**Kick-off: sewer inspection and cutting crawler**

Our sewer crews look after egg-shaped brick sewers (standard 2:3 profile, 400 × 600 to 600 × 900 mm) that nobody can enter. They need a tethered crawler that drives in from a manhole, shows the walls on camera and grinds off roots and protruding house connections. We will build about 25 a year for our own fleet. It is a premium tool: a blocked street costs us more than a dear part, so ruggedness and quick repair come before price.

**Work**
- Travel at 20 m/min, and pull 150 N of hose and cable drag.
- Cut walls up to 220 mm from the crawler's long axis, to both sides and above.
- Carry 2 kg of extra tooling at the cutter.
- Press the cutter on with 35 N while standing free. If the crawler is wedged, 130 N at the cutter must break nothing.
- Give at least 400 lm of light.
- Be traceable from the street with our 512 Hz locators.

**Handling**
- Weigh 25 kg at most.
- Pass a 610 mm manhole, hanging on one rope. The lifting point carries twice the weight.
- If it dies, the winch pulls it out backwards by two 4 mm wire ropes, with 1.5 kN in all.

**Environment**
- Sewage, grit and knocks against brick; IP68, at 2 m of water.

**What the van supplies**
- 48 V, from which the crawler may draw 230 W steadily, with a CAN pair and video, in a 12 mm tether. Its six-pin plug fits a bulkhead socket with an M16 × 1.5 thread.
- Air at 7 bar, 600 l/min, in a hose 21 mm across with a G1/2 swivel nut.
- The emergency stop, which cuts both.

Processes and suppliers are open. Avoid tooling that 25 machines a year can't pay back.

**Design reasoning**

## What an egg-shaped wall does to a vehicle

The crawler stands on two sloping flanks, not on a floor. At 324 mm over the tyres it settles where a 400 × 600 sewer is 324 wide, 190 mm above the invert, on a wall of about 69°. In a 600 × 900 sewer the wall there has about 58°. So the tyres get a lugged outer shoulder at 61°. The walls also steer, so the wheels needn't.

The load cases are:
- 150 N of drag at the tail
- 35 N of feed standing free, 130 N wedged
- 1.5 kN astern on the ropes
- twice the weight on the lifting eye

## Main choices

| Question | Chosen | Rejected, and why |
|---|---|---|
| Running gear | four 170 mm wheels | tracks: flat belts would bear on one edge |
| Traction | one 150 W motor geared to all wheels | four motors sharing the same 15 N m: 44 N each, so 88 N when cutting unloads the rear pair |
| Cutter | 460 W air motor | electric: twice the 230 W allowed |
| Services to the turning head | hollow shaft, ±250° | slip rings: wearing contacts, and air needs its own way anyway |
| Arm lift | self-locking screw actuator | air cylinder: springy, and it drops the arm when the air is cut |
| Housing | milled from one block | casting: a pattern for 25 a year, and pores in a gas-tight wall |

## One motor, four wheels

A 64:1 gearmotor lies lengthwise on the belly plate. A 2:1 bevel pair turns a cross shaft, and five spur gears on each side (module 2, 30 teeth, 60 mm apart) span the 240 mm wheelbase.

The drag needs 150 × 0.085 = 12.8 N m; the drive gives 15 rated and 28 peak. If one wheel takes the whole peak, each of its gear's two keys carries 28 / 0.0068 / 2 = 2.1 kN.

The 69 mm spacers would leave the wheels far out on their axles. They are therefore hollow, and each bearing carrier reaches 34 mm into one. With weight and 130 N on the front wheels alone, each carries about 196 N. Its outer bearing then sees 196 × 98 / 26.4 = 730 N, against about 2.3 kN static capacity for a 6804. On a 69° wall up to 196 × tan 69° = 510 N also pushes the wheel inward; the inner bearing passes it to the housing, at 22 % of that capacity, close to the quarter usual for such thin bearings.

## A head that turns round its own supply

A 20 mm bore runs through the whole carriage. A 10 mm air pipe fills its middle, and three leads lie beside it and twist along about 420 mm. The pipe turns in two O-rings at the tail; a vented ring between them sends leaking air outside, away from the boards.

A 20 W gearmotor and a 17:47 pair give 21 N m. Feed, extra tool and arm ask at most 37 × 0.247 + (20 + 26) × 0.21 = 18.8 N m, before friction.

## Arm, cutter and the tipping limit

Two 8 mm plates form the arm. It lifts from −5° to 60°, and the tool tilts 35° forward by hand. The 900 N actuator works on a lever of at least 33.5 mm, so it gives about 30 N m. With the tool tilted, (37 + 20 + 26) × 0.265 = 22 N m is needed.

The carriage gives way first. About 26.7 kg, centred some 71 mm behind the front axle, balances 262 × 71 / 443 = 42 N at the tilted disc. The control is to cap the feed at 37 N. Brass side plates would raise this limit to 47 N but add 1.8 kg, so they are of aluminium.

The disc is 100 mm across with 24 carbide tips. At 4,400 rpm free its rim runs at 23 m/s.

## Keeping sewage out

The covers close on 2 mm cord in 1.5 mm grooves, a quarter's squeeze. Each axle has a lip seal on hard chrome, with two O-rings behind it. The housing is filled with dry gas at 0.3 bar, above the 0.2 bar of 2 m of water, and relieved at 0.5.

## Materials and processes at 25 a year

| Pieces | Material | Process, and what it asks |
|---|---|---|
| Housing, belly plate, top cover | 6061, hard anodised | milled; rooms with round corners, open to one side |
| Brackets, tool holder, tow clamp | 6061 | milled |
| Arm plates, side plates | 6061, hard anodised | milled from flat bar |
| Axle carriers | 6061, hard anodised | turned; both bearing seats in one chucking |
| Spacers, wheel discs, head, lid | 6061 | turned, then drilled |
| Tyres | natural rubber | moulded on the wheel disc |
| Crown, union block | brass C360 | milled |
| Rear plate, lifting block | stainless 304 | milled |
| Hood, side lugs | stainless 304 | laser cut; hood bent, lugs welded on |
| Axles, roll sleeve | stainless 316 | turned, ground, chromed at the seals |
| Gears | 16MnCr5 | hobbed, case-hardened, ground at bore or journals |
| Cross shaft and sleeve | 42CrMo4 | turned, ground |
| Bushes, lantern ring | phosphor bronze | turned |
| Cutter disc | 42CrMo4 | turned, gullets milled, tips brazed |
| Cheeks, lamp guard | acetal | milled |

Gearmotors, bevel pair, actuator, air motor, camera, 512 Hz sonde, bearings, seals and connectors are bought.

## Hose, tether and leads

A clamp on the tow ropes takes the drag of hose and tether, so the plugs don't. Inside the tail, the tether's cores have a loop that lets the rear plate come off. The actuator's lead arches over its anchor pin, and the camera's has a loop for its tilt.

## Assembly and service

1. Press idler pins and roll bushes into the housing; close the cross shaft in.
2. Screw in the four axle cartridges; clip the gears on from below.
3. Raise the belly plate with the drive motor on it, and dowel it.
4. Fit the roll drive and shaft, the boards, the head, and the lid with the air pipe.
5. Close the tail and top cover; fill with gas and test for leaks.
6. Add arm, tool, camera, hood and wheels, then hose and tether.

One M8 screw frees a wheel. An axle cartridge has four M4 screws, but its gear must first be unclipped through the belly.

## Check against the brief

- **Speed, 20 m/min:** met on the tread, 54.4 rpm × π × 0.17 = 29. Met too in a 400 × 600 sewer, whose steeper wall meets only the tyre's outer edge, 126 mm across: 54.4 × π × 0.126 = 21.5, to be timed in such a sewer. An 81:1 gearhead would give only 17 there.
- **Pull, 150 N:** the motor gives 15 / 0.085 = 176 N, which leaves 26 N for the crawler's own rolling. Whether that is enough, and the grip on slimy brick, are to be tested.
- **Reach, 220 mm:** met with the arm up and tool tilted, 247. This covers a 400 × 600 sewer to its widest height (228 mm away), but not its crown (310), and only the lower walls of larger ones.
- **Extra tool, 2 kg:** met for carrying, with 9.7 of the roll drive's 21 N m and 12 of the lift's 30. Cutting with it takes the roll drive to 18.8, which leaves little for friction: to be tested.
- **Feed, 35 N:** met with the standard tool, 42 N before tipping. Missed with 2 kg more: about 22 N. The cap itself is control work still to do; it is set at 37 N, since 40 is too near the 42, and with the extra tool on it must lie below the 22. Does the buyer need 35 N then too, at the price of ballast beyond the 25 kg?
- **Wedged, 130 N:** missed; with the tool tilted and 2 kg more, the actuator's screw gets (130 + 20 + 26) × 0.265 / 0.0335 = 1.39 kN, above its 1.2 kN peak, and the roll drive 130 × 0.247 + 46 × 0.21 = 42 N m, above its 32. The actuator and the roll motor's gearhead must give way to stronger ones, at some cost in mass, and be tested. The 32 mm gearhead has 2 mm to spare beside the roll shaft, so a thicker one also needs its gears further apart and a higher top cover.
- **Light, 400 lm:** 280 + 165 = 445 on rating, with the lamp current cut by a quarter for its heat. Only 45 lm are spare for what the lamp's window, diffuser and warm LEDs lose, so it isn't shown until measured; if it falls short, the lamp needs more LEDs.
- **Locating, 512 Hz:** met in frequency; the range up to the street is to be tested.
- **Mass, 25 kg:** missed, about 26.7, even with side plates of aluminium, which save 1.8 kg against brass at the cost of feed. At least 262 / 9.81 − 25 = 1.7 kg more must come off at or ahead of the front axle, plus what the stronger drives and the gas detector add; the standard tool then keeps about 42 N. Whether the nose, head and front wheels can spare so much is still to be worked out.
- **Manhole, 610 mm:** met by estimate; the eye near the tail lets it hang some 65° nose down, within a circle of about 510.
- **Lifting, twice the weight:** this is 524 N. Even 560 N puts 560 × 46 / 35 = 736 N on the front pair of M5 screws, about 26 MPa. Nose down, most of it pulls astern and bends the eye's two 6 × 8 mm legs, 510 × 10 / 128 = 40 MPa; met.
- **Winch, 1.5 kN:** 750 N per M5 eye puts 750 / 14.2 = 53 MPa in its thread, but the ropes slant about 8° from the eyes to the clamp, which bends it too. The bought eyes themselves are to be tested at that slant.
- **IP68 at 2 m:** to be tested.
- **Sewage, grit and knocks:** not shown. Crown, cheeks, hood and lamp guard are there for the blows, but knocks on wheels, arm and camera, the seals' wear in grit, and the corrosion of the bare aluminium parts in sewage must be tried before release.
- **Power, 230 W:** met at rated load; 48 × 4.3 A for the motors plus about 6 W at 12 V is near 213. At its 6 A limit the drive motor alone can draw up to 288 W for a moment.
- **Van connections:** met; the tether's plug finds a six-pin socket with an M16 × 1.5 thread, and the hose's swivel nut a G1/2 adapter.
- **Price:** not costed.

Heat is the other weak spot. In 45 °C air the small roll and lift transistors are estimated at up to 186 °C against a limit of 150. Larger transistors with a heat path to the housing are needed, and still to be worked out. At full current two lamp LEDs would reach 127 °C against 110, so the lamp gets a quarter less, which brings them to about 45 + 82 × 0.75 = 107. Both must be measured on the first machine. Nothing here is rated for explosive gas. Sewers can hold methane, so a gas detector rated for it must ride on the crawler and trip the van's emergency stop below the explosive limit. Its place, its supply and its line to that stop are still to be worked out.

The model that follows doesn't have the gas detector, the stronger roll and lift drives, the larger transistors or the lighter front end yet. All hold up its release, the gas detector first, and so does the buyer's answer on feed, since ballast bears on the mass.

design.py (build123d, millimetres) builds the pieces and their assembly, and ends with product, the parts list, where each made piece names the folder of its shop programs. Its other words: bodies: what moves as one, the first standing still; joins: how the copies of a body hold; joints: a tree, each at 0 in the pose drawn; stops: copies that meet at the end of a range; loops: pins that close a linkage; couples: gears, screws, belts and cables; rolls: how it runs on the floor; cables: drawn only; order: each copy with the way it comes from, and how far; show: about six seconds of the product at work; along: threaded on before the wire is fixed; yearly: how many are made in a year; spec: the ratings, loads, sizes and flows of such a product; drives: what moves each axis; tools: tool points with their payload. Part 1 of 4:

FILE: design.py
"""Tethered four-wheel sewer robot with a rotary head, a lifting arm, an air cutter and a camera.

x is to the right, y forward and z up; the rear axle lies over the origin.
"""

from functools import cache
from math import acos, asin, atan2, cos, degrees, hypot, pi, radians, sin, tan

from build123d import *


UP, DOWN, RIGHT, LEFT, AHEAD, ASTERN = (0, 0, 1), (0, 0, -1), (1, 0, 0), (-1, 0, 0), (0, 1, 0), (0, -1, 0)
SIDES = (-1, 1)
ON_FACE, IN_FACE = (Align.CENTER, Align.CENTER, Align.MIN), (Align.CENTER, Align.CENTER, Align.MAX)

# ---------------------------------------------------------------- threads, seals and fits
G18, G12 = 9.73, 20.95  # pipe threads G1/8 and G1/2, ISO 228
PITCH = {3: 0.5, 4: 0.7, 5: 0.8, 6: 1, 8: 1.25, 10: 1.5, 12: 1, 16: 1.5, 25: 1.5, 30: 1.5, G18: 0.907, G12: 1.814}
CLEAR = {3: 3.4, 4: 4.5, 5: 5.5, 6: 6.6, 8: 9}
CAP_HEAD = {3: 5.5, 4: 7, 5: 8.5, 6: 10, 8: 13}
HEX_KEY = {3: 2.5, 4: 3, 5: 4, 6: 5, 8: 6}
DRILL_POINT = 140
RUN, SLIP = 0.1, 0.04  # off the shaft's diameter; a bush closes by up to half of RUN as it is pressed in
PRESS = {14: 0.04, 16: 0.04, 25: 0.05, 26: 0.04, 32: 0.06, 46: 0.07}  # on the shaft's diameter, by the size of the seat
TIGHT, DOWEL_PLAY = 0.02, 0.05  # off the hole that a bought bearing or pin is pressed into; on the hole that a dowel slips into
K5, K7, CHROME = 0.01, 0.01, 0.025  # on the seat of a bearing's turning ring; off that of a located outer ring; the hard chrome on a seal's track
CORD, CORD_GROOVE, CORD_DEPTH, CORD_LAND = 2, 2.7, 1.5, 1.3  # seals of the covers
RING, RING_GROOVE, RING_DEPTH = 1.5, 2.1, 1.15  # static O-rings
KEYWAY = {4: (2.5, 1.8), 5: (3, 2.3), 6: (3.5, 2.8)}  # DIN 6885: depth in the shaft and in the hub
E_CLIP = {6: (12, 0.7), 9: (18.5, 1.1), 12: (23, 1.3)}  # DIN 6799 by groove: outside, thickness
CLIP_PLAY = {"axle": 0.15, "idler": 0.3, "arm": 0.6}  # between a clip and what it holds on
QUENCH_R = 0.5  # in the corners of a keyway that is hardened
LEAD_WAY, GROMMET = 6, (2, 6.8, 8)  # a lead's hole, which its plug passes, and its sealing sleeve: bore, outside, length

# ---------------------------------------------------------------- wheels
WHEEL_D, WHEELBASE, WHEEL_X = 170, 240, 124
AXLE_Z = WHEEL_D / 2
FLANGE_D, FLANGE_T, RIM_D, RIM_W, WHEEL_W, DISH_D, WEB_T = 160, 3, 124, 30, 38, 116, 7
TREAD_W, SHOULDER_D, LUGS, LUG_GAP, LUG_DEPTH, SIPE, SIPE_DEPTH = 23, 126, 20, 5, (4.5, 3.5), 1.5, 1.2  # the lugs' depth on the tread and on the shoulder
SPACER_D, SPACER_L, SPACER_BANDS, SPACER_BELL = 52, 69, ((33, 11), (60, 2)), (44, 36)
SPIGOT_D, SPIGOT_L, WHEEL_PCD = 28, 4, 40

# ---------------------------------------------------------------- housing
TAIL_END, HOOD_FRONT, STEP_Y, COVER_END, CHEEK_Y, NOSE_Y = -86, -42, 50, 235, 254, 330
HOOD_SEAT, TAIL_X, BODY_X, NOSE_X = 42, 46, 57, 33  # half widths
BELLY_Z, DECK_Z, TAIL_Z, CHEEK_Z, NOSE_Z, ROLL_Z = 50, 147, 154, 135, 159, 122
HOOD_PLAY = 0.3  # on each side of the tail and the rear plate, for the scatter of the hood's bends
TAIL_SHOULDER = ((HOOD_SEAT - HOOD_PLAY, 139), (24, TAIL_Z))
HOOD_PAD = ((HOOD_SEAT, BELLY_Z), (HOOD_SEAT, 68), (HOOD_SEAT - HOOD_PLAY, 72))  # the hood's hems spring over its ramp, and are bolted to it
CHIN = ((292, BELLY_Z), (NOSE_Y, 72))
SUMP_X, SUMP_Y, SUMP_R, LEDGE_Z = 35, (-38, 278), 8.5, 118  # room for the gears
LOFT_X, LOFT_Y, LOFT_R = 46, (61, 228), 6.5  # room for the roll motor and the boards
BAY_X, BAY_Z, BAY_R, BAY_Y = 31, (62, 143), 10.5, -48  # room for the couplings
WIRE_WAY_D, WIRE_WAY_X, WIRE_WAY_Z = 12, 24, 131
AXLE_WAY, SLEEVE_WAY, TUBE_WAY = 29, 41, 31.5  # bores that the shafts pass freely
BELLY_T, BELLY_SINK, BELLY_Y = 12, 4.5, (-50, 290)
BELLY_SCREWS = [(s * 42, -25 + 58 * k) for s in SIDES for k in range(6)] + [(0, -45), (0, 285)]
BELLY_DOWELS = [(-42, 62), (42, 236)]  # they locate the drive motor and its bevel pinion
COVER_T, COVER_EDGE, COVER_SLOPE, COVER_LANE = 13, 3, 30, 30
COVER_STEPS = (176, 15.5), (197, 17)  # of the pads on each side of the lane: where it rises, and to what height
COVER_ROOM, COVER_VAULT = 5.5, (34, 10)
COVER_SCREWS = [(s * 53, 58 + 56 * k) for s in SIDES for k in range(4)]
SIDE_T, SIDE_Z, SIDE_END, SIDE_RAMP, SIDE_BEVEL, SIDE_THREAD_Z = 14, (62, 137), 203, (30, 17), 1, 126
SIDE_SCREWS = [(y, z) for y in (90, 150) for z in (74, 106)]
CROWN_EDGE, CROWN_T = 6, 11
CROWN_SCREWS = [(s * 24, y) for s in SIDES for y in (246, 300)]
CHEEK_W, CHEEK_H, CHEEK_SIDE, CHEEK_ROUND, CHEEK_BEVEL = 33, 30, 17, 8, 3.5
CHEEK_SCREWS, CHEEK_SCREW_Z = (-20, 20), 11
LIFT_W, LIFT_Y, LIFT_T, EYE_W, EYE_T, EYE_H, EYE_R, EYE_WINDOW = 42, (-21, 36), 5, 32, 8, 19, 5, (20, 9)
LIFT_SCREWS = [(s * 15, y) for s in SIDES for y in (-14, 21)]
VALVE_Y, CAP_D, CAP_H, CAP_WELL = 5, 25, 12, 27
SONDE_AT, SONDE_SIZE, SONDE_PITCH, RELIEF_AT = (32, 12), (16, 62, 9), 48, (-28, 18)

# ---------------------------------------------------------------- tail
REAR_T, CORE_WAY = 16, 14.5
PIPE_D, PIPE_BORE, PIPE_THREAD, PIPE_WAY, PIPE_GLAND, PIPE_END = 10, 7, 8, 10.5, 13.4, -112  # the air pipe, and where it turns in the tail
PIPE_JOURNAL, LANTERN_L, LANTERN_HOLE, VENT = (PIPE_D - 2 * SLIP, 22), 6, 1.5, (3, 1.5)  # the ring between its two seals, and the vent from there
REAR_SCREWS = [(s * x, z) for s in SIDES for x, z in ((38, 68), (38, 100), (38, 132), (12, 150), (12, 55))]
UNION_W, UNION_Z, UNION_T, SOCKET_AT = 38, (60, 146), 24, (-7, 81)
UNION_SCREWS = [(s * 13, z) for s in SIDES for z in (66, 140)]
TOW_EYES = [(s * 30, 120) for s in SIDES]  # their rings turn clear of the union block and the hood
HOOD_T, HOOD_R, HOOD_TOP, HOOD_SLOPE, HOOD_HEM, HOOD_REAR, HOOD_RAKE = 3, 3, 27, 40, 51, -131, 16
HOOD_SCREWS, HOOD_BOLT, HOOD_HOLES, HOOD_TOE, HOOD_END = (-54, -92), (-77, 59), (5, 7), 4, HOOD_FRONT - 0.5
LUG_AT, LUG_T, LUG_W, LUG_L, LUG_HOLE = (-116, 94), 6, 20, 21, 12
HOSE_D, HOSE_L, TETHER_D, SQUEEZE = 21, 165, 12, 0.6
CLAMP_Y, CLAMP_X, CLAMP_L, CLAMP_H, CLAMP_GAP, CLAMP_TETHER, CLAMP_BOLTS = -284, (-40, 24), 24, 14, 1, -20, (-33, 17)
TOW_HOLE, TOW_HOLE_AT, EYE_RING, ROPE_STOP = 6.5, (-12.5, 10.3), (7.5, 2.5), (4, 9, 10)

# ---------------------------------------------------------------- wheel drive
MODULE, TEETH, GEAR_W, GEAR_X, GEAR_BORE, GEAR_LEAD, BACKLASH = 2, 30, 10, 24, 17, 0.5, 0.16
GEAR_STEP = MODULE * TEETH
IDLER_YS, CROSS_Y = (GEAR_STEP, 2 * GEAR_STEP), 3 * GEAR_STEP
IDLER_PIN_D, IDLER_SEAT, IDLER_BORE, IDLER_PIN_END, IDLER_W, IDLER_HEAD = 12, 14, 16, 21.5, 9, (17, 2.5)
IDLER_X = GEAR_X + GEAR_W - IDLER_W
AXLE_D, AXLE_BEARING, CROSS_BEARING = 20, (20, 32, 7, 23.8), (15, 32, 9, 20.4)  # 6804 and 6002: bore, outside, width, inner ring
CARRIER_SEAT, CARRIER_D, CARRIER_T, CARRIER_NOSE, CARRIER_L, CARRIER_PCD = 40, 61, 8, 42, 43, 52
CARRIER_DEPTH, BEARINGS_AT, WIPERS_AT, SEAL_W = 9.6, (-9.4, 17), (26, 31.3), 7  # along the axle, from the wall's face
AXLE_START, AXLE_END = -25.4, WHEEL_X - SPIGOT_L - TAIL_X
WHEEL_KEY_AT, WHEEL_KEY_L, SHIM_T = 59, 22, 2
BEVEL_MODULE, BEVEL_TEETH, BEVEL_FACE, BEVEL_WEB = 1.5, (18, 36), 9, 10.5
MOTOR_Y, MOTOR_PILOT, MOTOR_PCD, MOTOR_PLATE, MOTOR_FOOT, MOTOR_BRACKET_W = 134, 28, 35, 7, (30, 7), 45
MOTOR_SCREWS, MOTOR_DOWELS = [(s * 17, 16) for s in SIDES], [(s * 17, 24) for s in SIDES]
CROSS_BORE, CROSS_SEAT, CROSS_COLLAR, CROSS_SET_X, BEVEL_HUB, PLUG_RECESS = 16, 26, 32, -12, 36, (26, 1)

# ---------------------------------------------------------------- head roll
ROLL_TEETH, ROLL_MODULE, ROLL_BACKLASH, ROLL_GEAR_Y, ROLL_GEAR_W, ROLL_HUB = (17, 47), 1, 0.08, 204, 14, (43, 23)
ROLL_CENTRES, ROLL_ANGLE = ROLL_MODULE * sum(ROLL_TEETH) / 2, 27
PINION_X, PINION_Z = ROLL_CENTRES * cos(radians(ROLL_ANGLE)), ROLL_Z + ROLL_CENTRES * sin(radians(ROLL_ANGLE))
ROLL_MOTOR_Y, ROLL_PLATE, ROLL_PILOT, PINION_WAY, ROLL_PCD, ROLL_CLOCK = 187, 9, 21, 19.4, 26, ROLL_ANGLE + 45
ROLL_FOOT, ROLL_POST, POST_R, ROLL_SCREWS = 8, (28, 37.5), 9, [(s * 42, y) for s in SIDES for y in (204, 214)]
PINION_BEARING, PINION_BEARING_AT, PINION_BUSH = (12, ROLL_PILOT, 5, 14.9), 2.5, (10, 12, 8)  # 6801 behind the teeth, ISO 3547 ahead of them
SLEEVE_D, SLEEVE_SEAT, SLEEVE_BORE, SLEEVE_SOCKET = 40, 34, 20, (25, 30)
HEAD_SEAT_Y, SLEEVE_END, TUBE_D, TUBE_JOURNAL, TUBE_END = (337, 351), 360, 28, 26, -60
FRONT_BUSH, ROLL_SEAL_D, REAR_BUSH, THRUST_RING = (46, 30), 52, (32, 10, 38, 2), (54, 65, 2)
ROLL_MOTOR_CANS = (32, 56), (30, 42), (26, 14)  # gearhead, motor and encoder: diameter, length
REAR_NUT_Y = BAY_Y - REAR_BUSH[3] - 0.2  # the self-locking nut sets the shaft's end play

# ---------------------------------------------------------------- head and lamp
HEAD_D, HEAD_Y, LID_Y, LID_T = 96, NOSE_Y + THRUST_RING[2], 380, 18
HEAD_ROOM, LID_SPIGOT, LID_PCD, PURGE_X = 68, 6, 82, 33
LID_SOCKETS = {12: (22, 13.5), 8: (23, -12)}  # by thread: M12 x 1 for the actuator, M8 x 1 for the camera, IEC 61076-2
LAMP_Y, LAMP_T, LAMP_R, LAMP_ARC, DIFFUSER_T, DIFFUSER_ARC = 346, 14, 62, (-32, 58), 12, (-14, 58)  # arcs run from the top toward the right
LAMP_ROOM, LAMP_GLOW, LAMP_DEPTH, WINDOW_T, LAMP_SCREWS, LAMP_LEAD = (-15, 34), (-7, 34), 9, 2, (-27, 46), 32
GUARD_T, GUARD_H, GUARD_W, GUARD_RECESS = 10, 24, 22, 12

# ---------------------------------------------------------------- arm and cutter
ARM_X, DISC_Y, DISC_Z, DISC_TILT = -14, 640, 150, 20
DISC_D, DISC_TEETH, DISC_BODY, DISC_T = 100, 24, 98, 3
DISC_HUB, DISC_FLATS, DISC_RECESS = (40, 16), 36, (26, 6.5)
TIP_W, TIP_T, TIP_SEAT, TIP_RELIEF, TIP_TAPER, GULLET_R, GULLET_W, GULLET_SLOPE = 5, 3, 44.5, 12, 4, 1.5, 5, 33  # the carbide tips and the gullets ahead of them
DOME_D, STEM_D, STEM_L, DISC_AHEAD = 46, 42, 98, 40
PIVOT_Y, PIVOT_Z, ANCHOR_Y, ANCHOR_Z, ARM_GAP, ARM_T, ARM_RANGE = 418, 102, 413, 144, 36, 8, (-5, 60)
ARM_END, ARM_BACK, ARM_BELLY, ARM_CRANK = 13, 8, 22, (20, 54)  # round the pins; above and below their line; where it dips under the actuator's gear case
ARM_NOSE, ARM_CHIN = 11, (3, 19)  # the air motor's inlet swivels under the sloping chin
BRACKET_DOWELS, DOWEL_DEPTH = [(0, PIVOT_Z), (11.5, ANCHOR_Z)], 7
PIVOT_D, PIVOT_BUSH, PIN_D, EYE_WIDTH, BRACKET_T, BRACKET_SCREWS = 12, (16, 12), 8, 12, 6, (120, 131)
HOLDER_DROP, HOLDER_H, HOLDER_D, TANG_L, HOLDER_EAR, SLIT = 64, 28, 56, 72, (41, 22), 2
ROD_PIN, TANG_R, TOOL_TILT = (-40, -5), (14, 25), 35  # the holder tilts forward about the rod's pin
TANG_SCREWS, TILT_PLAY = [(ROD_PIN[0] - r, ROD_PIN[1]) for r in TANG_R], degrees((CLEAR[5] - 5) / 2 / TANG_R[1])
CAMERA_PIVOT, CAMERA_AT, CAMERA_D, CAMERA_L, CAMERA_CLAMP, CAMERA_STOP = (72, -19), (38, 25), 26, 50, (36, 16), 16.5
NOZZLE_X, HOSE_CLIP = 14, (116, -28)  # the camera's air jet, and the clip of the motor's hose
CAMERA_RANGE = 180 - degrees(asin((CAMERA_CLAMP[1] + CAP_HEAD[4]) / 2 / CAMERA_STOP))
ROLL_RANGE = 250

# ---------------------------------------------------------------- boards
BOARD_T, TRAY_T, BOARD_Y, POSTS = 1.6, 3, (88, 186), (5, 12)
PILLARS = {5: (6, 4), 12: (5, 6)}  # by length: the stud, and the depth of the thread
CONTROL_X, DRIVE_X = (-45, -16), (-45, 11)
BOARD_POSTS = [(x, y) for x in (-40.5, -20) for y in (108, 181)]
CONTROL_Z = LEDGE_Z + TRAY_T + POSTS[0]
DRIVE_Z = CONTROL_Z + BOARD_T + POSTS[1]
POWER_SIZE, POWER_Z, POWER_POSTS = (58, 36), 83, [(s * 24.5, t * 11) for s in SIDES for t in SIDES]
POWER_PLUGS = {"tether": (-7, -10), "drive": (-14, 12), "control": (-2, 13), "camera": (10, 13), "lamp": (14, 5)}  # middles of the sockets
DRIVE_PLUGS = {"supply": (-38, 93.5), "wheels": (-26.5, 94.9), "lift": (-13, 92.5), "roll": (2, 92.5), "control": (-30.5, 172)}
PEG_Y = DRIVE_PLUGS["supply"][1] - 0.35  # of the two Micro-Fit sockets, whose mouths lie in line
CONTROL_PLUGS = {"supply": (-37, 92.5), "wheels": (-24, 92), "roll": (-24, 100), "sonde": (-37, 100.5), "drive": (-30.5, 172)}


# ================================================================ features
def spots(way, points):
    """Places on a face that looks along way."""
    return [Plane(origin=point, z_dir=way).location for point in points]


def ring_of(diameter, count, start=45):
    return [(diameter / 2 * cos(radians(start + 360 * k / count)), diameter / 2 * sin(radians(start + 360 * k / count))) for k in range(count)]


def polar(radius, angle):
    return radius * cos(radians(angle)), radius * sin(radians(angle))


def section(*corners):
    """Half of a turned piece through the corners (diameter, z); a third number chamfers that corner."""
    points = []
    for before, corner, after in zip(corners[-1:] + corners, corners, corners[1:] + corners[:1]):
        here = Vector(corner[0] / 2, 0, corner[1])
        if len(corner) == 2:
            points.append(here)
        else:
            points += [here + (Vector(other[0] / 2, 0, other[1]) - here).normalized() * corner[2] for other in (before, after)]
    return Face(Wire.make_polygon(points))


def outline(plane, *corners):
    """A polygon on the plane through the corners (u, v); a third number rounds that corner."""
    face = Face(Wire.make_polygon([corner[:2] for corner in corners]))
    for u, v, radius in (corner for corner in corners if len(corner) == 3):
        face = face.fillet_2d(radius, [min(face.vertices(), key=lambda vertex: hypot(vertex.X - u, vertex.Y - v))])
    return plane * (face if face.normal_at().Z > 0 else -face)


def window(plane, half, span, radius, grow=0):
    """A rounded rectangle on the plane, centred across and running over span."""
    x, low, high, r = half + grow, span[0] - grow, span[1] + grow, radius + grow
    return outline(plane, (-x, low, r), (x, low, r), (x, high, r), (-x, high, r))


def across(y):
    """The plane (x, z) at y; it looks astern."""
    return Plane.XZ.offset(-y)


def tap_drill(d, pitch=None):
    return round(d - (pitch or PITCH[d]), 1)


def drilled(d, depth, *mouth):
    """A blind hole that ends in the drill's point."""
    point = d / 2 / tan(radians(DRILL_POINT / 2))
    add(Solid.revolve(section((0, 0), *(mouth or [(d, 0)]), (d, -depth), (0, -depth - point)), 360, Axis.Z), mode=Mode.SUBTRACT)


def tapped(d, depth, pitch=None):
    """A blind thread, drilled two pitches deeper."""
    core = tap_drill(d, pitch)
    drilled(core, depth + 2 * (pitch or PITCH[d]), (d, 0), (d, -depth), (core, -depth))


def bored(d, depth, lead=0):
    """A hole with a flat floor, and a lead-in at its mouth."""
    mouth = [(d + 2 * lead, 0), (d, -lead)] if lead else [(d, 0)]
    add(Solid.revolve(section((0, 0), *mouth, (d, -depth), (0, -depth)), 360, Axis.Z), mode=Mode.SUBTRACT)


def counterbored(d, through, depth, wide=None):
    """A clearance hole with room for the head of an ISO 4762 screw."""
    bored(CLEAR[d], through)
    bored(wide or CAP_HEAD[d] + 0.5, depth)


def cord_groove(plane, *room):
    """The groove of a cover's seal, round a room."""
    band = window(plane, *room, CORD_LAND + CORD_GROOVE).cut(window(plane, *room, CORD_LAND))
    extrude(band, amount=CORD_DEPTH, dir=plane.z_dir, mode=Mode.SUBTRACT)


def groove(d, root, z, width):
    """The corners of a groove in a section."""
    return (d, z), (root, z), (root, z + width), (d, z + width)


def ring_groove(seat, z):
    return groove(seat - SLIP, seat - 2 * RING_DEPTH, z, RING_GROOVE)


def shaft_keyway(d, width, start, end, side=1):
    """A keyway with round ends, on the +X or -X side of a shaft along Z."""
    floor = Plane((side * (d / 2 - KEYWAY[width][0]), 0, (start + end) / 2), x_dir=UP, z_dir=(side, 0, 0))
    with BuildSketch(floor) as slot:
        SlotOverall(end - start, width)
    extrude(slot.sketch, amount=d, mode=Mode.SUBTRACT)


def hub_keyway(d, width, *radius, side=1):
    """A keyway on the +X or -X side of a bore along Z; a radius rounds its corners."""
    top = side * (d / 2 + KEYWAY[width][1])
    extrude(outline(Plane.XY, (0, -width / 2), (top, -width / 2, *radius), (top, width / 2, *radius), (0, width / 2)), amount=200, both=True, mode=Mode.SUBTRACT)


def flank(module, teeth, backlash):
    """(radius, half angle) of an involute tooth at its root, and at the foot, middle and tip of its flank."""
    pitch = module * teeth / 2
    base, root, tip = pitch * cos(radians(20)), pitch - 1.25 * module, pitch + module
    involute = lambda r: tan(acos(base / r)) - acos(base / r)
    half = lambda r: (pi * module / 2 - backlash) / (2 * pitch) + involute(pitch) - involute(max(r, base))
    foot = max(base, root + 0.2 * module)
    return [(r, half(r)) for r in (root, foot, (foot + tip) / 2, tip)]


def toothed(teeth, side):
    """A wheel's outline from one flank of a tooth; the first tooth points along +X."""
    edges, step = [], 2 * pi / teeth
    root, foot, middle, tip = side
    for k in range(teeth):
        at = lambda point, way, more=0: polar(point[0], degrees((k + more) * step + way * point[1]))
        edges += [Edge.make_line(at(root, -1), at(foot, -1)), Edge.make_three_point_arc(at(foot, -1), at(middle, -1), at(tip, -1)),
                  Edge.make_three_point_arc(at(tip, -1), at(tip, 0), at(tip, 1)), Edge.make_three_point_arc(at(tip, 1), at(middle, 1), at(foot, 1)),
                  Edge.make_line(at(foot, 1), at(root, 1)), Edge.make_three_point_arc(at(root, 1), at(root, 0, 0.5), at(root, -1, 1))]
    return Face(Wire(edges))


def sector(inner, outer, arc, z=0):
    """A part of a ring on the head, whose top is +Y and whose right is -X."""
    ends = (arc[0], sum(arc) / 2, arc[1])
    a, b = ([(*polar(r, 90 + angle), z) for angle in ends] for r in (outer, inner))
    return Face(Wire([Edge.make_three_point_arc(*a), Edge.make_line(a[2], b[2]), Edge.make_three_point_arc(*b[::-1]), Edge.make_line(b[0], a[0])]))


def lamp_slot(width, z=0, arc=LAMP_ROOM):
    """A slot with round ends along the middle of the lamp."""
    middle = (HEAD_D / 2 + LAMP_R) / 2
    with BuildSketch(Plane.XY.offset(z)) as slot:
        SlotArc(Edge.make_circle(middle, start_angle=90 + arc[0], end_angle=90 + arc[1]), width)
    return slot.sketch


def radial(radius, angle, z):
    """A place on a drum about Z that looks outward, at an angle from its top."""
    return Plane(origin=(*polar(radius, 90 + angle), z), x_dir=UP, z_dir=(*polar(1, 90 + angle), 0)).location


def tail_outline(plane, *foot):
    """The tail's section, through the corners of its foot and its shoulder."""
    half = [*foot, *TAIL_SHOULDER]
    return outline(plane, *half, *[(-x, z) for x, z in half[::-1]])


SUMP, LOFT, BAY = (SUMP_X, SUMP_Y, SUMP_R), (LOFT_X, LOFT_Y, LOFT_R), (BAY_X, BAY_Z, BAY_R)
AXLES = [(side, y) for y in (0, WHEELBASE) for side in SIDES]
IDLERS = [(side, y) for y in IDLER_YS for side in SIDES]
CHEEK_MID = (CHEEK_Y + NOSE_Y) / 2
SONDE_SCREWS = [(SONDE_AT[0] + 2, SONDE_AT[1] + s * SONDE_PITCH / 2) for s in SIDES]
SONDE_LEAD = (WIRE_WAY_X + 4, SONDE_AT[1])


# ================================================================ carriage
def make_housing():
    with BuildPart() as housing:
        half = [(TAIL_X, HOOD_FRONT), (TAIL_X, STEP_Y), (BODY_X, STEP_Y), (BODY_X, NOSE_Y)]
        extrude(outline(Plane.XY.offset(BELLY_Z), *half, *[(-c[0], *c[1:]) for c in half[::-1]]), amount=DECK_Z - BELLY_Z)
        extrude(tail_outline(across(HOOD_FRONT), *HOOD_PAD), amount=HOOD_FRONT - TAIL_END)
        with Locations((0, COVER_END, DECK_Z)):
            Box(2 * NOSE_X, NOSE_Y - COVER_END, NOSE_Z - DECK_Z, align=(Align.CENTER, Align.MIN, Align.MIN))
        for side in SIDES:  # seats of the cheeks
            seat = (side * NOSE_X, CHEEK_Y, 6.5), (side * 80, CHEEK_Y), (side * 80, NOSE_Y + 10), (side * NOSE_X, NOSE_Y + 10)
            extrude(outline(Plane.XY.offset(CHEEK_Z), *seat), amount=DECK_Z - CHEEK_Z, mode=Mode.SUBTRACT)
        extrude(outline(Plane.YZ, *CHIN, (NOSE_Y, BELLY_Z)), amount=BODY_X, both=True, mode=Mode.SUBTRACT)

        # the three rooms
        extrude(window(Plane.XY.offset(BELLY_Z), *SUMP), amount=LEDGE_Z - BELLY_Z, mode=Mode.SUBTRACT)
        extrude(window(Plane.XY.offset(LEDGE_Z), *LOFT), amount=DECK_Z - LEDGE_Z, mode=Mode.SUBTRACT)
        extrude(window(across(BAY_Y), *BAY), amount=BAY_Y - TAIL_END, mode=Mode.SUBTRACT)

        # the line of the roll shaft, and a way for the wires on each side of it
        with Locations(spots(AHEAD, [(0, NOSE_Y, ROLL_Z)])):
            bored(ROLL_SEAL_D, 2 * SEAL_W + 0.5, 0.5)
            bored(FRONT_BUSH[0], 2 * SEAL_W + 0.5 + FRONT_BUSH[1])
            bored(SLEEVE_WAY, NOSE_Y - LOFT_Y[1] + 1)
        with Locations(spots(ASTERN, [(0, BAY_Y, ROLL_Z)])):
            bored(REAR_BUSH[0], REAR_BUSH[1] + 1, 0.5)
            bored(TUBE_WAY, LOFT_Y[0] - BAY_Y + 1)
        with Locations(spots(ASTERN, [(s * WIRE_WAY_X, BAY_Y, WIRE_WAY_Z) for s in SIDES])):
            bored(WIRE_WAY_D, LOFT_Y[0] - BAY_Y + 1)

        for side in SIDES:  # seats of the drive
            way = (side, 0, 0)
            with Locations(spots(way, [(side * BODY_X, WHEELBASE, AXLE_Z)])):
                bored(CARRIER_D + 3, BODY_X - TAIL_X)
            for y in (0, WHEELBASE):
                with Locations(spots(way, [(side * TAIL_X, y, AXLE_Z)])):
                    bored(CARRIER_SEAT, CARRIER_DEPTH, 0.8)
                    bored(AXLE_WAY, TAIL_X - SUMP_X + 1)
                    with Locations(*ring_of(CARRIER_PCD, 4)):
                        tapped(4, 7.5)
            with Locations(spots(way, [(side * BODY_X, CROSS_Y, AXLE_Z)])):
                bored(CROSS_BEARING[1] - K7, BODY_X - SUMP_X + 1, 0.8)
            with Locations(spots(way, [(side * BODY_X, y, AXLE_Z) for y in IDLER_YS])):
                bored(IDLER_HEAD[0] + 0.5, IDLER_HEAD[1])
                with Locations((0, 0, -IDLER_HEAD[1])):
                    bored(IDLER_SEAT, BODY_X - SUMP_X, 0.5)
            with Locations(spots(way, [(side * BODY_X, y, z) for y, z in SIDE_SCREWS])):
                tapped(6, 11)
            with Locations(spots(way, [(side * NOSE_X, CHEEK_MID + y, CHEEK_Z + CHEEK_SCREW_Z) for y in CHEEK_SCREWS])):
                tapped(5, 10)
            with Locations(spots(way, [(side * HOOD_SEAT, *HOOD_BOLT)])):
                tapped(6, 10.5)

        # threads for the covers and for what stands on the deck and the ledges
        with Locations(spots(DOWN, [(x, y, BELLY_Z) for x, y in BELLY_SCREWS])):
            tapped(4, 10)
        with Locations(spots(DOWN, [(x, y, BELLY_Z) for x, y in BELLY_DOWELS])):
            drilled(4 + DOWEL_PLAY, 8)
        with Locations([(x, y, DECK_Z) for x, y in COVER_SCREWS] + [(x, y, LEDGE_Z) for x, y in ROLL_SCREWS]):
            tapped(4, 9.5)
        with Locations([(x, y, NOSE_Z) for x, y in CROWN_SCREWS]):
            tapped(4, 8.2)
        with Locations((0, HOOD_SCREWS[0], TAIL_Z)):
            tapped(4, 6.2)
        with Locations([(x, y, DECK_Z) for x, y in LIFT_SCREWS]):
            tapped(5, 9)
        with Locations([(x, y, DECK_Z) for x, y in SONDE_SCREWS] + [(x, y, LEDGE_Z) for x, y in BOARD_POSTS[:2]]):
            tapped(3, 6)
        with Locations((0, VALVE_Y, DECK_Z), (*RELIEF_AT, DECK_Z)):
            tapped(8, 10)  # they open into the roll shaft's bore and a wire way
        with Locations((*SONDE_LEAD, DECK_Z)):
            drilled(LEAD_WAY, DECK_Z - WIRE_WAY_Z + 4)
        with Locations(spots(ASTERN, [(x, TAIL_END, z) for x, z in REAR_SCREWS])):
            tapped(4, 10.5)
        with Locations(spots(ASTERN, [(x, BAY_Y, POWER_Z + z) for x, z in POWER_POSTS])):
            tapped(3, 6.8)
    return housing.part


def make_belly_plate():
    """Closes the gear room and carries the drive motor; its sealing face is z = 0"""
    with BuildPart() as plate:
        extrude(window(Plane.XY, TAIL_X, BELLY_Y, 14), amount=-BELLY_T)
        cord_groove(Plane.XY.offset(-CORD_DEPTH), *SUMP)
        with Locations(spots(DOWN, [(x, y, -BELLY_T) for x, y in BELLY_SCREWS])):
            counterbored(4, BELLY_T, BELLY_SINK, 12)
        cusps = plate.edges().filter_by(Axis.Z).filter_by(lambda edge: abs(edge.length - BELLY_SINK) < 0.01)
        fillet([*cusps.filter_by_position(Axis.X, -TAIL_X - 1, 1 - TAIL_X), *cusps.filter_by_position(Axis.X, TAIL_X - 1, TAIL_X + 1),
                *cusps.group_by(Axis.Y)[0], *cusps.group_by(Axis.Y)[-1]], 1)  # the screws' recesses open to the rim
        with Locations(BELLY_DOWELS):
            bored(4 - TIGHT, BELLY_T)
        with Locations([(x, MOTOR_Y + y) for x, y in MOTOR_SCREWS]):
            tapped(4, 8.2)
        with Locations([(x, MOTOR_Y + y) for x, y in MOTOR_DOWELS]):
            drilled(4 - TIGHT, 8)
    return plate.part


def make_top_cover():
    """Its sealing face is z = 0."""
    (first, low), (second, high) = COVER_STEPS
    flat = BODY_X - (high - COVER_EDGE) / tan(radians(COVER_SLOPE))
    with BuildPart() as cover:
        extrude(outline(across(COVER_END - 0.5), (-BODY_X, 0), (BODY_X, 0), (BODY_X, COVER_EDGE), (flat, high), (-flat, high), (-BODY_X, COVER_EDGE)), amount=COVER_END - 0.5 - STEP_Y)
        extrude(outline(Plane.YZ, (STEP_Y, COVER_T), (first, COVER_T), (first, low), (second, low), (second, high), (STEP_Y, high)), amount=BODY_X, both=True, mode=Mode.SUBTRACT)
        with Locations((0, 0, COVER_T)):
            Box(COVER_LANE, 2 * COVER_END, high, align=ON_FACE, mode=Mode.SUBTRACT)
        extrude(window(Plane.XY, *LOFT), amount=COVER_ROOM, mode=Mode.SUBTRACT)
        extrude(window(Plane.XY, COVER_VAULT[0], LOFT_Y, LOFT_R), amount=COVER_VAULT[1], mode=Mode.SUBTRACT)
        cord_groove(Plane.XY, *LOFT)
        with Locations([(x, y, high) for x, y in COVER_SCREWS]):
            counterbored(4, high, high - 2.5, 9)
    return cover.part


def make_side_plate(side):
    """Shuts in the cross shaft's plug; the face on the housing is x = 0."""
    low, high = SIDE_Z
    with BuildPart() as plate:
        shape = outline(Plane.YZ, (STEP_Y, low), (SIDE_END, low, 10), (SIDE_END, high - SIDE_RAMP[1], 6), (SIDE_END - SIDE_RAMP[0], high, 10), (STEP_Y, high, 3))
        extrude(shape, amount=SIDE_T)
        chamfer(plate.faces().sort_by(Axis.X)[-1].edges(), SIDE_BEVEL)
        with Locations(spots(RIGHT, [(SIDE_T, y, z) for y, z in SIDE_SCREWS])):
            counterbored(6, SIDE_T, 7)
        with Locations(spots(ASTERN, [(SIDE_T / 2, STEP_Y, SIDE_THREAD_Z)])):
            tapped(5, 10)  # for accessories
        if side < 0:
            mirror(about=Plane.YZ, mode=Mode.REPLACE)
    return plate.part


def make_crown():
    """The brass skid on top of the collar; its underside is z = 0."""
    with BuildPart() as crown:
        with BuildSketch(across(NOSE_Y)):
            with BuildLine():
                Polyline((-NOSE_X, CROWN_EDGE), (-NOSE_X, 0), (NOSE_X, 0), (NOSE_X, CROWN_EDGE))
                ThreePointArc((NOSE_X, CROWN_EDGE), (0, CROWN_T), (-NOSE_X, CROWN_EDGE))
            make_face()
        extrude(amount=NOSE_Y - COVER_END)
        with Locations([(x, y, CROWN_T) for x, y in CROWN_SCREWS]):
            counterbored(4, CROWN_T, CROWN_T - 3)
    return crown.part


def make_cheek():
    """A bumper on each side of the collar."""
    half = (NOSE_Y - CHEEK_Y) / 2 - 1
    with BuildPart() as cheek:
        extrude(outline(Plane.XZ, (0, 0), (CHEEK_W, 0), (CHEEK_W, CHEEK_SIDE, 14), (0, CHEEK_H)), amount=half, both=True)
        ends = [edge for edge in cheek.edges() if abs(edge.center().Y) > half - 0.1 and edge.center().X > 1 and edge.center().Z > 1]
        fillet(ends, CHEEK_ROUND)
        for side in SIDES:  # these clear the seat's round corner
            extrude(outline(Plane.XY, (0, side * half), (CHEEK_BEVEL, side * half), (0, side * (half - CHEEK_BEVEL))), amount=CHEEK_H, mode=Mode.SUBTRACT)
        with Locations(spots(RIGHT, [(CHEEK_W, y, CHEEK_SCREW_Z) for y in CHEEK_SCREWS])):
            counterbored(5, CHEEK_W, CHEEK_W - 16.5)
    return cheek.part


def make_lifting_block():
    """The eye that the robot is lowered by; it also guards the fill valve."""
    with BuildPart() as block:
        extrude(window(Plane.XY, LIFT_W / 2, LIFT_Y, 5), amount=LIFT_T)
        extrude(outline(across(LIFT_Y[1]), (-EYE_W / 2, 0), (EYE_W / 2, 0), (EYE_W / 2, EYE_H, EYE_R), (-EYE_W / 2, EYE_H, EYE_R)), amount=EYE_T)
        extrude(window(across(LIFT_Y[1]), EYE_WINDOW[0] / 2, (LIFT_T + 1, LIFT_T + 1 + EYE_WINDOW[1]), 3.5), amount=EYE_T, mode=Mode.SUBTRACT)
        with Locations((0, VALVE_Y, LIFT_T)):
            bored(CAP_WELL, LIFT_T)
        with Locations([(x, y, LIFT_T) for x, y in LIFT_SCREWS]):
            bored(CLEAR[5], LIFT_T)
    return block.part


def make_valve_cap():
    with BuildPart() as cap:
        revolve(section((0, 0), (CAP_D, 0, 0.5), (CAP_D, CAP_H, 1.5), (0, CAP_H)), Axis.Z)
        with Locations(spots(DOWN, [(0, 0, 0)])):
            tapped(8, 7, 1)
    return cap.part


# ================================================================ tail
GLAND_DEPTH = CORD_GROOVE + LANTERN_L / 2


def make_rear_plate():
    """Takes the pull of the tow eyes; its sealing face is y = 0."""
    with BuildPart() as plate:
        extrude(tail_outline(across(0), (HOOD_SEAT - HOOD_PLAY, BELLY_Z)), amount=REAR_T)
        cord_groove(across(0), *BAY)
        with Locations(spots(ASTERN, [(x, -REAR_T, z) for x, z in REAR_SCREWS])):
            bored(CLEAR[4], REAR_T)
        with Locations(spots(ASTERN, [(x, -REAR_T, z) for x, z in UNION_SCREWS])):
            tapped(4, 7.5)
        with Locations(spots(ASTERN, [(x, -REAR_T, z) for x, z in TOW_EYES])):
            tapped(5, 8.2)
        with Locations((0, HOOD_SCREWS[1] - TAIL_END, TAIL_Z)):
            tapped(4, 6.2)
        with Locations(spots(AHEAD, [(0, 0, ROLL_Z)])):
            bored(PIPE_WAY, REAR_T, 1.5)  # for the air pipe
        with Locations(spots(ASTERN, [(0, -REAR_T, ROLL_Z)])):
            bored(PIPE_GLAND, GLAND_DEPTH)  # its second O-ring keeps the housing shut
        with Locations(spots(ASTERN, [(SOCKET_AT[0], -REAR_T, SOCKET_AT[1])])):
            bored(CORE_WAY, REAR_T)  # for the tether's cores
    return plate.part


SOCKET_RING = 17  # the bore of the O-ring round the tether's cores


def make_union_block():
    """Takes the air hose and the tether's socket; the face on the rear plate is y = 0."""
    with BuildPart() as block:
        extrude(window(across(0), UNION_W / 2, UNION_Z, 3), amount=UNION_T)
        with BuildSketch(across(0)), Locations(SOCKET_AT):
            Circle(SOCKET_RING / 2 + RING_GROOVE - 0.3)
            Circle(SOCKET_RING / 2 - 0.3, mode=Mode.SUBTRACT)
        extrude(amount=RING_DEPTH, mode=Mode.SUBTRACT)
        with Locations((0, 0, ROLL_Z)):
            Box(UNION_W, 2 * VENT[1], VENT[0], mode=Mode.SUBTRACT)  # air that passes the first O-ring leaves here
        with Locations(spots(ASTERN, [(0, -UNION_T, ROLL_Z)])):
            tapped(G12, 11)
            bored(PIPE_WAY, UNION_T)
        with Locations(spots(AHEAD, [(0, 0, ROLL_Z)])):
            bored(PIPE_GLAND, GLAND_DEPTH)  # the air pipe's first O-ring holds the air
        with Locations(spots(ASTERN, [(SOCKET_AT[0], -UNION_T, SOCKET_AT[1])])):
            tapped(16, 11)  # M16 x 1.5
            bored(CORE_WAY, UNION_T)
        with Locations(spots(ASTERN, [(x, -UNION_T, z) for x, z in UNION_SCREWS])):
            counterbored(4, UNION_T, 5)
    return block.part


def make_lantern_ring():
    """Guides the air pipe between its two O-rings, and vents the gap"""
    half = LANTERN_L / 2
    with BuildPart() as ring:
        revolve(section((PIPE_D, -half, 0.3), (PIPE_GLAND - SLIP, -half), *groove(PIPE_GLAND - SLIP, PIPE_GLAND - 1, -1, 2), (PIPE_GLAND - SLIP, half), (PIPE_D, half, 0.3)), Axis.Z)
        with Locations(radial(PIPE_GLAND / 2, 90, 0)):
            bored(LANTERN_HOLE, PIPE_GLAND)
    return ring.part


HOOD_X, HOOD_Z = HOOD_SEAT + HOOD_T, TAIL_Z + HOOD_T
HOOD_SHOULDER = HOOD_Z - (HOOD_X - HOOD_TOP) * tan(radians(HOOD_SLOPE))
HOOD_RAKE_Z = HOOD_SHOULDER - 6


def make_hood():
    """A bent guard over the couplings."""
    def arch(inset, radius):
        top = HOOD_TOP - inset * tan(radians(HOOD_SLOPE / 2)), HOOD_Z - inset, radius
        shoulder = HOOD_X - inset, HOOD_SHOULDER - inset * tan(radians(45 - HOOD_SLOPE / 2)), radius
        half = [(HOOD_X - inset, HOOD_HEM - inset), shoulder, top]
        return outline(across(HOOD_END), *half, *[(-c[0], *c[1:]) for c in half[::-1]])

    length = HOOD_FRONT - HOOD_REAR + HOOD_RAKE + 10
    with BuildPart() as hood:
        extrude(arch(0, HOOD_R + HOOD_T), amount=length)
        extrude(arch(HOOD_T, HOOD_R), amount=length, mode=Mode.SUBTRACT)
        flank_view = (HOOD_FRONT, HOOD_HEM), (HOOD_FRONT, HOOD_Z + 1), (HOOD_REAR, HOOD_Z + 1), (HOOD_REAR, HOOD_RAKE_Z), (HOOD_REAR - HOOD_RAKE, HOOD_HEM, HOOD_TOE)
        extrude(outline(Plane.YZ, *flank_view), amount=HOOD_X + 1, both=True, mode=Mode.INTERSECT)
        with Locations([(0, y, HOOD_Z) for y in HOOD_SCREWS]):
            bored(HOOD_HOLES[0], HOOD_T)
        with Locations(spots(RIGHT, [(HOOD_X, *HOOD_BOLT)])):
            bored(HOOD_HOLES[1], 2 * HOOD_X)
    return hood.part


def make_side_lug():
    with BuildPart() as lug:
        extrude(outline(Plane.XY, (0, -LUG_W / 2), (LUG_L, -LUG_W / 2, 5), (LUG_L, LUG_W / 2, 5), (0, LUG_W / 2)), amount=LUG_T)
        with Locations((LUG_HOLE, 0)):
            Hole(5 / 2)  # M5
    return lug.part


def make_tow_clamp():
    """One of two halves that hang the drag of hose and tether on the tow ropes; the hose's axis is y."""
    with BuildPart() as clamp:
        with BuildSketch(Plane.XZ):
            add(outline(Plane.XY, (CLAMP_X[0], CLAMP_GAP / 2), (CLAMP_X[1], CLAMP_GAP / 2), (CLAMP_X[1], CLAMP_H + 2, 5), (CLAMP_X[0], CLAMP_H + 2, 5)))
            Circle((HOSE_D - SQUEEZE) / 2, mode=Mode.SUBTRACT)
            with Locations((CLAMP_TETHER, 0)):
                Circle((TETHER_D - SQUEEZE) / 2, mode=Mode.SUBTRACT)
            with Locations(TOW_HOLE_AT):
                Circle(TOW_HOLE / 2, mode=Mode.SUBTRACT)  # a tow rope runs through it
        extrude(amount=CLAMP_L / 2, both=True)
        with Locations([(x, 0, CLAMP_H + 2) for x in CLAMP_BOLTS]):
            counterbored(5, CLAMP_H + 2, 3.5, 12)
    return clamp.part


# ================================================================ axles and wheels
def make_axle_carrier():
    """Holds a stub axle's seals and bearings, whose outer rings slide in (H7); its nose reaches into the spacer. z = 0 is the wall's face."""
    bore, floor, land = AXLE_BEARING[1], BEARINGS_AT[1] + AXLE_BEARING[2], AXLE_D + 0.3
    wipers = [corner for z in WIPERS_AT for corner in groove(land, AXLE_D + 3.4, z + 0.5, CORD_GROOVE)]
    with BuildPart() as carrier:
        revolve(section((bore, BEARINGS_AT[0], 0.5), (CARRIER_SEAT - SLIP, BEARINGS_AT[0], 0.5), *ring_groove(CARRIER_SEAT, -6), (CARRIER_SEAT - SLIP, 0),
                        (CARRIER_D, 0, 0.5), (CARRIER_D, CARRIER_T, 1), (CARRIER_NOSE, CARRIER_T), (CARRIER_NOSE, CARRIER_L, 1), (bore - TIGHT, CARRIER_L, 0.5),
                        (bore - TIGHT, CARRIER_L - SEAL_W), (land, CARRIER_L - SEAL_W), *wipers[::-1], (land, floor + 0.8), (bore - 4, floor + 0.8), (bore - 4, floor), (bore, floor)), Axis.Z)
        with Locations([(x, y, CARRIER_T) for x, y in ring_of(CARRIER_PCD, 4)]):
            counterbored(4, CARRIER_T, 4.2)
    return carrier.part


GEAR_AT = GEAR_X - TAIL_X  # the wheel gear's inner face, from the wall's face
GEAR_KEYWAY = AXLE_START - 5, GEAR_AT + GEAR_W + 5 / 2
AXLE_JOURNAL, AXLE_TRACK = AXLE_D + K5, AXLE_D - 2 * CHROME


def make_axle():
    """The seals' track is hard-chromed up to size; z = 0 is the wall's face"""
    seat, collar, track = GEAR_BORE - SLIP, BEARINGS_AT[0] + AXLE_BEARING[2], BEARINGS_AT[1] + AXLE_BEARING[2]
    clip = E_CLIP[12][1] + 0.05
    with BuildPart() as axle:
        revolve(section((0, AXLE_START), (seat, AXLE_START, 0.5), *groove(seat, 12, GEAR_AT - CLIP_PLAY["axle"] - clip, clip), (seat, GEAR_AT + GEAR_W), (AXLE_JOURNAL, GEAR_AT + GEAR_W, 0.5),
                        (AXLE_JOURNAL, collar), (23.5, collar), (23.5, BEARINGS_AT[1]), (AXLE_JOURNAL, BEARINGS_AT[1]), (AXLE_JOURNAL, track), (AXLE_TRACK, track + 0.5),
                        (AXLE_TRACK, AXLE_END, 1), (0, AXLE_END)), Axis.Z)
        for side in SIDES:
            shaft_keyway(GEAR_BORE, 5, *GEAR_KEYWAY, side)
        shaft_keyway(AXLE_D, 6, WHEEL_KEY_AT - WHEEL_KEY_L / 2, WHEEL_KEY_AT + WHEEL_KEY_L / 2)
        with Locations((0, 0, AXLE_END)):
            tapped(8, 16)
    return axle.part


def make_spacer():
    bell, depth = SPACER_BELL
    bands = [corner for band in SPACER_BANDS for corner in groove(SPACER_D, SPACER_D - 1, *band)]
    with BuildPart() as spacer:
        revolve(section((bell, 0, 0.5), (SPACER_D, 0, 0.5), *bands, (SPACER_D, SPACER_L, 0.5),
                        (SPIGOT_D, SPACER_L, 0.5), (SPIGOT_D, SPACER_L - SPIGOT_L - 0.5), (AXLE_D, SPACER_L - SPIGOT_L - 0.5), (AXLE_D, depth, 0.8), (bell, depth)), Axis.Z)
        hub_keyway(AXLE_D, 6)
        with Locations([(x, y, SPACER_L) for x, y in ring_of(WHEEL_PCD, 4)]):
            tapped(6, 12)
    return spacer.part


def make_wheel_disc():
    """z = 0 lies on the spacer."""
    with BuildPart() as disc:
        revolve(section((CLEAR[8], -SPIGOT_L), (SPIGOT_D - SLIP, -SPIGOT_L, 0.5), (SPIGOT_D - SLIP, 0), (FLANGE_D, 0, 0.8), (FLANGE_D, FLANGE_T), (RIM_D, FLANGE_T), (RIM_D, RIM_W),
                        (DISH_D, RIM_W), (DISH_D, WEB_T, 4), (CLEAR[8], WEB_T)), Axis.Z)
        with PolarLocations(WHEEL_PCD / 2, 4, 45):
            Hole(CLEAR[6] / 2)
    return disc.part


def make_tyre():
    """Moulded on the wheel disc, and over the end of its rim; the lugged shoulder lies at 61 degrees, like an egg sewer's wall."""
    edge = FLANGE_T + TREAD_W
    slope, root, lip = (WHEEL_W - edge) / (WHEEL_D - SHOULDER_D) * 2, WHEEL_D / 2 - LUG_DEPTH[0], DISH_D / 2
    floor = lambda r: (r, edge - LUG_DEPTH[1] + (WHEEL_D / 2 - r) * slope)
    with BuildPart() as gap:
        extrude(outline(Plane.XZ, (root, 0), (WHEEL_D, 0), (WHEEL_D, WHEEL_W + 1), (lip, WHEEL_W + 1), floor(lip), floor(root)), amount=LUG_GAP / 2, both=True)
    with BuildPart() as tyre:
        revolve(section((RIM_D, FLANGE_T), (WHEEL_D, FLANGE_T), (WHEEL_D, edge), (SHOULDER_D, WHEEL_W), (DISH_D + 2, WHEEL_W), (DISH_D + 1, RIM_W), (RIM_D, RIM_W)), Axis.Z)
        with PolarLocations(0, LUGS):
            add(gap.part, mode=Mode.SUBTRACT)
        with BuildSketch():
            for third in (0.37, 0.63):
                with PolarLocations(WHEEL_D / 2 - SIPE_DEPTH, LUGS, third * 360 / LUGS):
                    Rectangle(4, SIPE, align=(Align.MIN, Align.CENTER))
        extrude(amount=WHEEL_W, mode=Mode.SUBTRACT)
    return tyre.part


# ================================================================ wheel drive
def spur_gear(bore, width, *keyways):
    """Each keyway is (width, side)."""
    with BuildPart() as gear:
        extrude(toothed(TEETH, flank(MODULE, TEETH, BACKLASH)), amount=width, dir=UP)
        Hole(bore / 2)
        chamfer(gear.edges().filter_by(GeomType.CIRCLE).filter_by(lambda edge: abs(edge.radius - bore / 2) < 0.01), GEAR_LEAD)
        for size, side in keyways:
            hub_keyway(bore, size, QUENCH_R, side=side)
    return gear.part


def make_keyed_gear():
    return spur_gear(GEAR_BORE, GEAR_W, *[(5, side) for side in SIDES])


def make_cross_gear():
    return spur_gear(CROSS_SEAT, GEAR_W, (6, 1))


def make_idler_gear():
    return spur_gear(IDLER_BORE, IDLER_W)


def flanged_bush(bore, seat, length, flange, thickness):
    """The flange stands on z = 0, and the seat runs below it."""
    with BuildPart() as bush:
        revolve(section((bore, -length, 0.3), (seat + PRESS[seat], -length, 0.5), (seat + PRESS[seat], 0), (flange, 0), (flange, thickness), (bore, thickness, 0.3)), Axis.Z)
    return bush.part


def make_idler_bush():
    return flanged_bush(IDLER_PIN_D, IDLER_BORE, IDLER_W, 22, SUMP_X - GEAR_X - GEAR_W - 0.1)


IDLER_CLIP_X, IDLER_RING_X = IDLER_X - CLIP_PLAY["idler"] - E_CLIP[9][1], BODY_X - 8

def make_idler_pin():
    """Pressed in up to its head; z = 0 is its inner end."""
    z = lambda x: x - IDLER_PIN_END
    journal, seat, neck, top = IDLER_PIN_D - RUN, IDLER_SEAT + PRESS[IDLER_SEAT], z(BODY_X) - IDLER_HEAD[1], z(BODY_X) - 0.2
    with BuildPart() as pin:
        revolve(section((0, 0), (journal, 0, 0.3), *groove(journal, 9, z(IDLER_CLIP_X) - 0.05, E_CLIP[9][1] + 0.05), (journal, z(SUMP_X)), (seat, z(SUMP_X), 0.5),
                        *groove(seat, IDLER_SEAT - 2 * RING_DEPTH, z(IDLER_RING_X), RING_GROOVE), (seat, neck), (IDLER_HEAD[0], neck), (IDLER_HEAD[0], top, 0.5), (0, top)), Axis.Z)
    return pin.part


CROSS_SHOULDER = GEAR_X + GEAR_W
CROSS_END = CROSS_SHOULDER + SHIM_T + CROSS_BEARING[2]


def make_cross_shaft():
    """Plain, since the sleeve carries the torque."""
    journal = CROSS_BEARING[0] + K5
    with BuildPart() as shaft:
        half = [(0, CROSS_END), (journal, CROSS_END, 0.5), (journal, CROSS_SHOULDER - 0.5), (CROSS_BORE - SLIP, CROSS_SHOULDER - 1.5)]
        revolve(section(*half, *[(c[0], -c[1], *c[2:]) for c in half[::-1]]), Axis.Z)
    return shaft.part


def make_cross_sleeve():
    """Both cross gears and the bevel wheel are pressed on it, over a key and up to its collar."""
    seat, end = CROSS_SEAT + PRESS[CROSS_SEAT], CROSS_SHOULDER
    with BuildPart() as sleeve:
        revolve(section((CROSS_BORE, -end, 0.5), (seat, -end, 0.5), (seat, -GEAR_X), (CROSS_COLLAR, -GEAR_X), (CROSS_COLLAR, BEVEL_WEB), (seat, BEVEL_WEB), (seat, end, 0.5), (CROSS_BORE, end, 0.5)), Axis.Z)
        shaft_keyway(CROSS_SEAT, 6, -end - 6, end + 6)
        with Locations(radial(CROSS_COLLAR / 2, 180, CROSS_SET_X)):
            bored(5, CROSS_COLLAR / 2)  # M5
    return sleeve.part


PLUG_L = BODY_X - CROSS_END - 0.1


def make_bearing_plug():
    """Seals the cross shaft's bore and stops the bearing's outer ring."""
    seat = CROSS_BEARING[1]
    with BuildPart() as plug:
        revolve(section((0, PLUG_RECESS[1]), PLUG_RECESS, (PLUG_RECESS[0], 0), (seat - SLIP, 0, 0.5), *ring_groove(seat, 5), (seat - SLIP, PLUG_L, 0.5), (0, PLUG_L)), Axis.Z)
        with Locations((0, 0, PLUG_L)):
            tapped(5, 6)  # to draw it out by
    return plug.part


def make_motor_bracket():
    """The motor's face is y = 0, and the foot stands on z = 0."""
    axis, half = AXLE_Z - BELLY_Z, MOTOR_BRACKET_W / 2
    with BuildPart() as bracket:
        extrude(outline(across(MOTOR_PLATE), (-half, 0), (half, 0), (half, axis + 21, 8), (-half, axis + 21, 8)), amount=MOTOR_PLATE)
        Box(MOTOR_BRACKET_W, *MOTOR_FOOT, align=(Align.CENTER, Align.MIN, Align.MIN))
        with Locations(spots(AHEAD, [(0, MOTOR_PLATE, axis)])):
            bored(MOTOR_PILOT, MOTOR_PLATE)
            with Locations(*ring_of(MOTOR_PCD, 4)):
                bored(CLEAR[4], MOTOR_PLATE)
        with Locations([(x, y, MOTOR_FOOT[1]) for x, y in MOTOR_SCREWS]):
            bored(CLEAR[4], MOTOR_FOOT[1])
        with Locations([(x, y, MOTOR_FOOT[1]) for x, y in MOTOR_DOWELS]):
            bored(4 + DOWEL_PLAY, MOTOR_FOOT[1])
    return bracket.part


# ================================================================ head roll
GEAR_KEY, HEAD_KEY = (ROLL_GEAR_Y + 11, 18), (sum(HEAD_SEAT_Y) / 2, 12)  # middle and length
SLEEVE_RING_Y, SLEEVE_TRACK = HEAD_Y + 0.5, SLEEVE_D - RUN - 2 * CHROME


def make_roll_sleeve():
    """Carries the roll gear and the head; its journal is hard-chromed for the seals. z = 0 is its rear end."""
    z = lambda y: y - ROLL_GEAR_Y
    seat, journal, (socket, depth) = SLEEVE_SEAT - SLIP, SLEEVE_TRACK, SLEEVE_SOCKET
    with BuildPart() as sleeve:
        revolve(section((socket, 0, 0.5), (seat, 0, 0.8), (seat, ROLL_HUB[1]), (journal, ROLL_HUB[1], 1), *groove(journal, SLEEVE_D - 2 * RING_DEPTH, z(SLEEVE_RING_Y), RING_GROOVE),
                        (journal, z(HEAD_SEAT_Y[0]), 0.5), (seat, z(HEAD_SEAT_Y[0])), (seat, z(HEAD_SEAT_Y[1]) - 2.5, 0.5), (27.7, z(HEAD_SEAT_Y[1]) - 2.5), (27.7, z(HEAD_SEAT_Y[1])),
                        (30, z(HEAD_SEAT_Y[1])), (30, z(SLEEVE_END), 1), (SLEEVE_BORE, z(SLEEVE_END), 1), (SLEEVE_BORE, depth + 0.5), (socket, depth + 0.5)), Axis.Z)  # M30 x 1.5 for a KM6 nut
        for y, length in (GEAR_KEY, HEAD_KEY):
            shaft_keyway(SLEEVE_SEAT, 5, z(y) - length / 2, z(y) + length / 2)
    return sleeve.part


def make_roll_tube():
    """The hollow shaft; z = 0 is its rear end."""
    z = lambda y: y - TUBE_END
    journal, spigot, end = TUBE_JOURNAL - RUN, SLEEVE_SOCKET[0] + PRESS[SLEEVE_SOCKET[0]], z(ROLL_GEAR_Y) + SLEEVE_SOCKET[1]
    with BuildPart() as tube:
        revolve(section((SLEEVE_BORE, 0, 0.4), (25, 0, 1), *groove(25, 22.8, z(REAR_NUT_Y) - 2.5, 2.5)[:3], (journal, z(REAR_NUT_Y)), (journal, z(SUMP_Y[0]) + 2), (TUBE_D, z(SUMP_Y[0]) + 3),  # M25 x 1.5
                        (TUBE_D, z(ROLL_GEAR_Y)), (spigot, z(ROLL_GEAR_Y)), (spigot, end, 0.5), (SLEEVE_BORE, end, 0.4)), Axis.Z)
    return tube.part


ROLL_SET_Z = (ROLL_GEAR_W + ROLL_HUB[1]) / 2
PINION_HUB, PINION_BORE, PINION_DEPTH, PINION_PIN = 14, 8, 25, 13  # places are taken from the motor's face
PINION_TEETH = ROLL_GEAR_Y - ROLL_MOTOR_Y - 0.5, ROLL_GEAR_Y - ROLL_MOTOR_Y + ROLL_GEAR_W + 0.5
POST_AT = PINION_TEETH[1] + 0.5


def make_roll_gear():
    with BuildPart() as gear:
        extrude(toothed(ROLL_TEETH[1], flank(ROLL_MODULE, ROLL_TEETH[1], ROLL_BACKLASH)), amount=ROLL_GEAR_W, dir=UP)
        Cylinder(ROLL_HUB[0] / 2, ROLL_HUB[1], align=ON_FACE)
        Hole(SLEEVE_SEAT / 2)
        chamfer(gear.edges().filter_by(GeomType.CIRCLE).filter_by(lambda edge: abs(edge.radius - SLEEVE_SEAT / 2) < 0.01), GEAR_LEAD)
        hub_keyway(SLEEVE_SEAT, 5, QUENCH_R)
        with Locations(radial(ROLL_HUB[0] / 2, 0, ROLL_SET_Z)):
            bored(4, 6)  # M4
    return gear.part
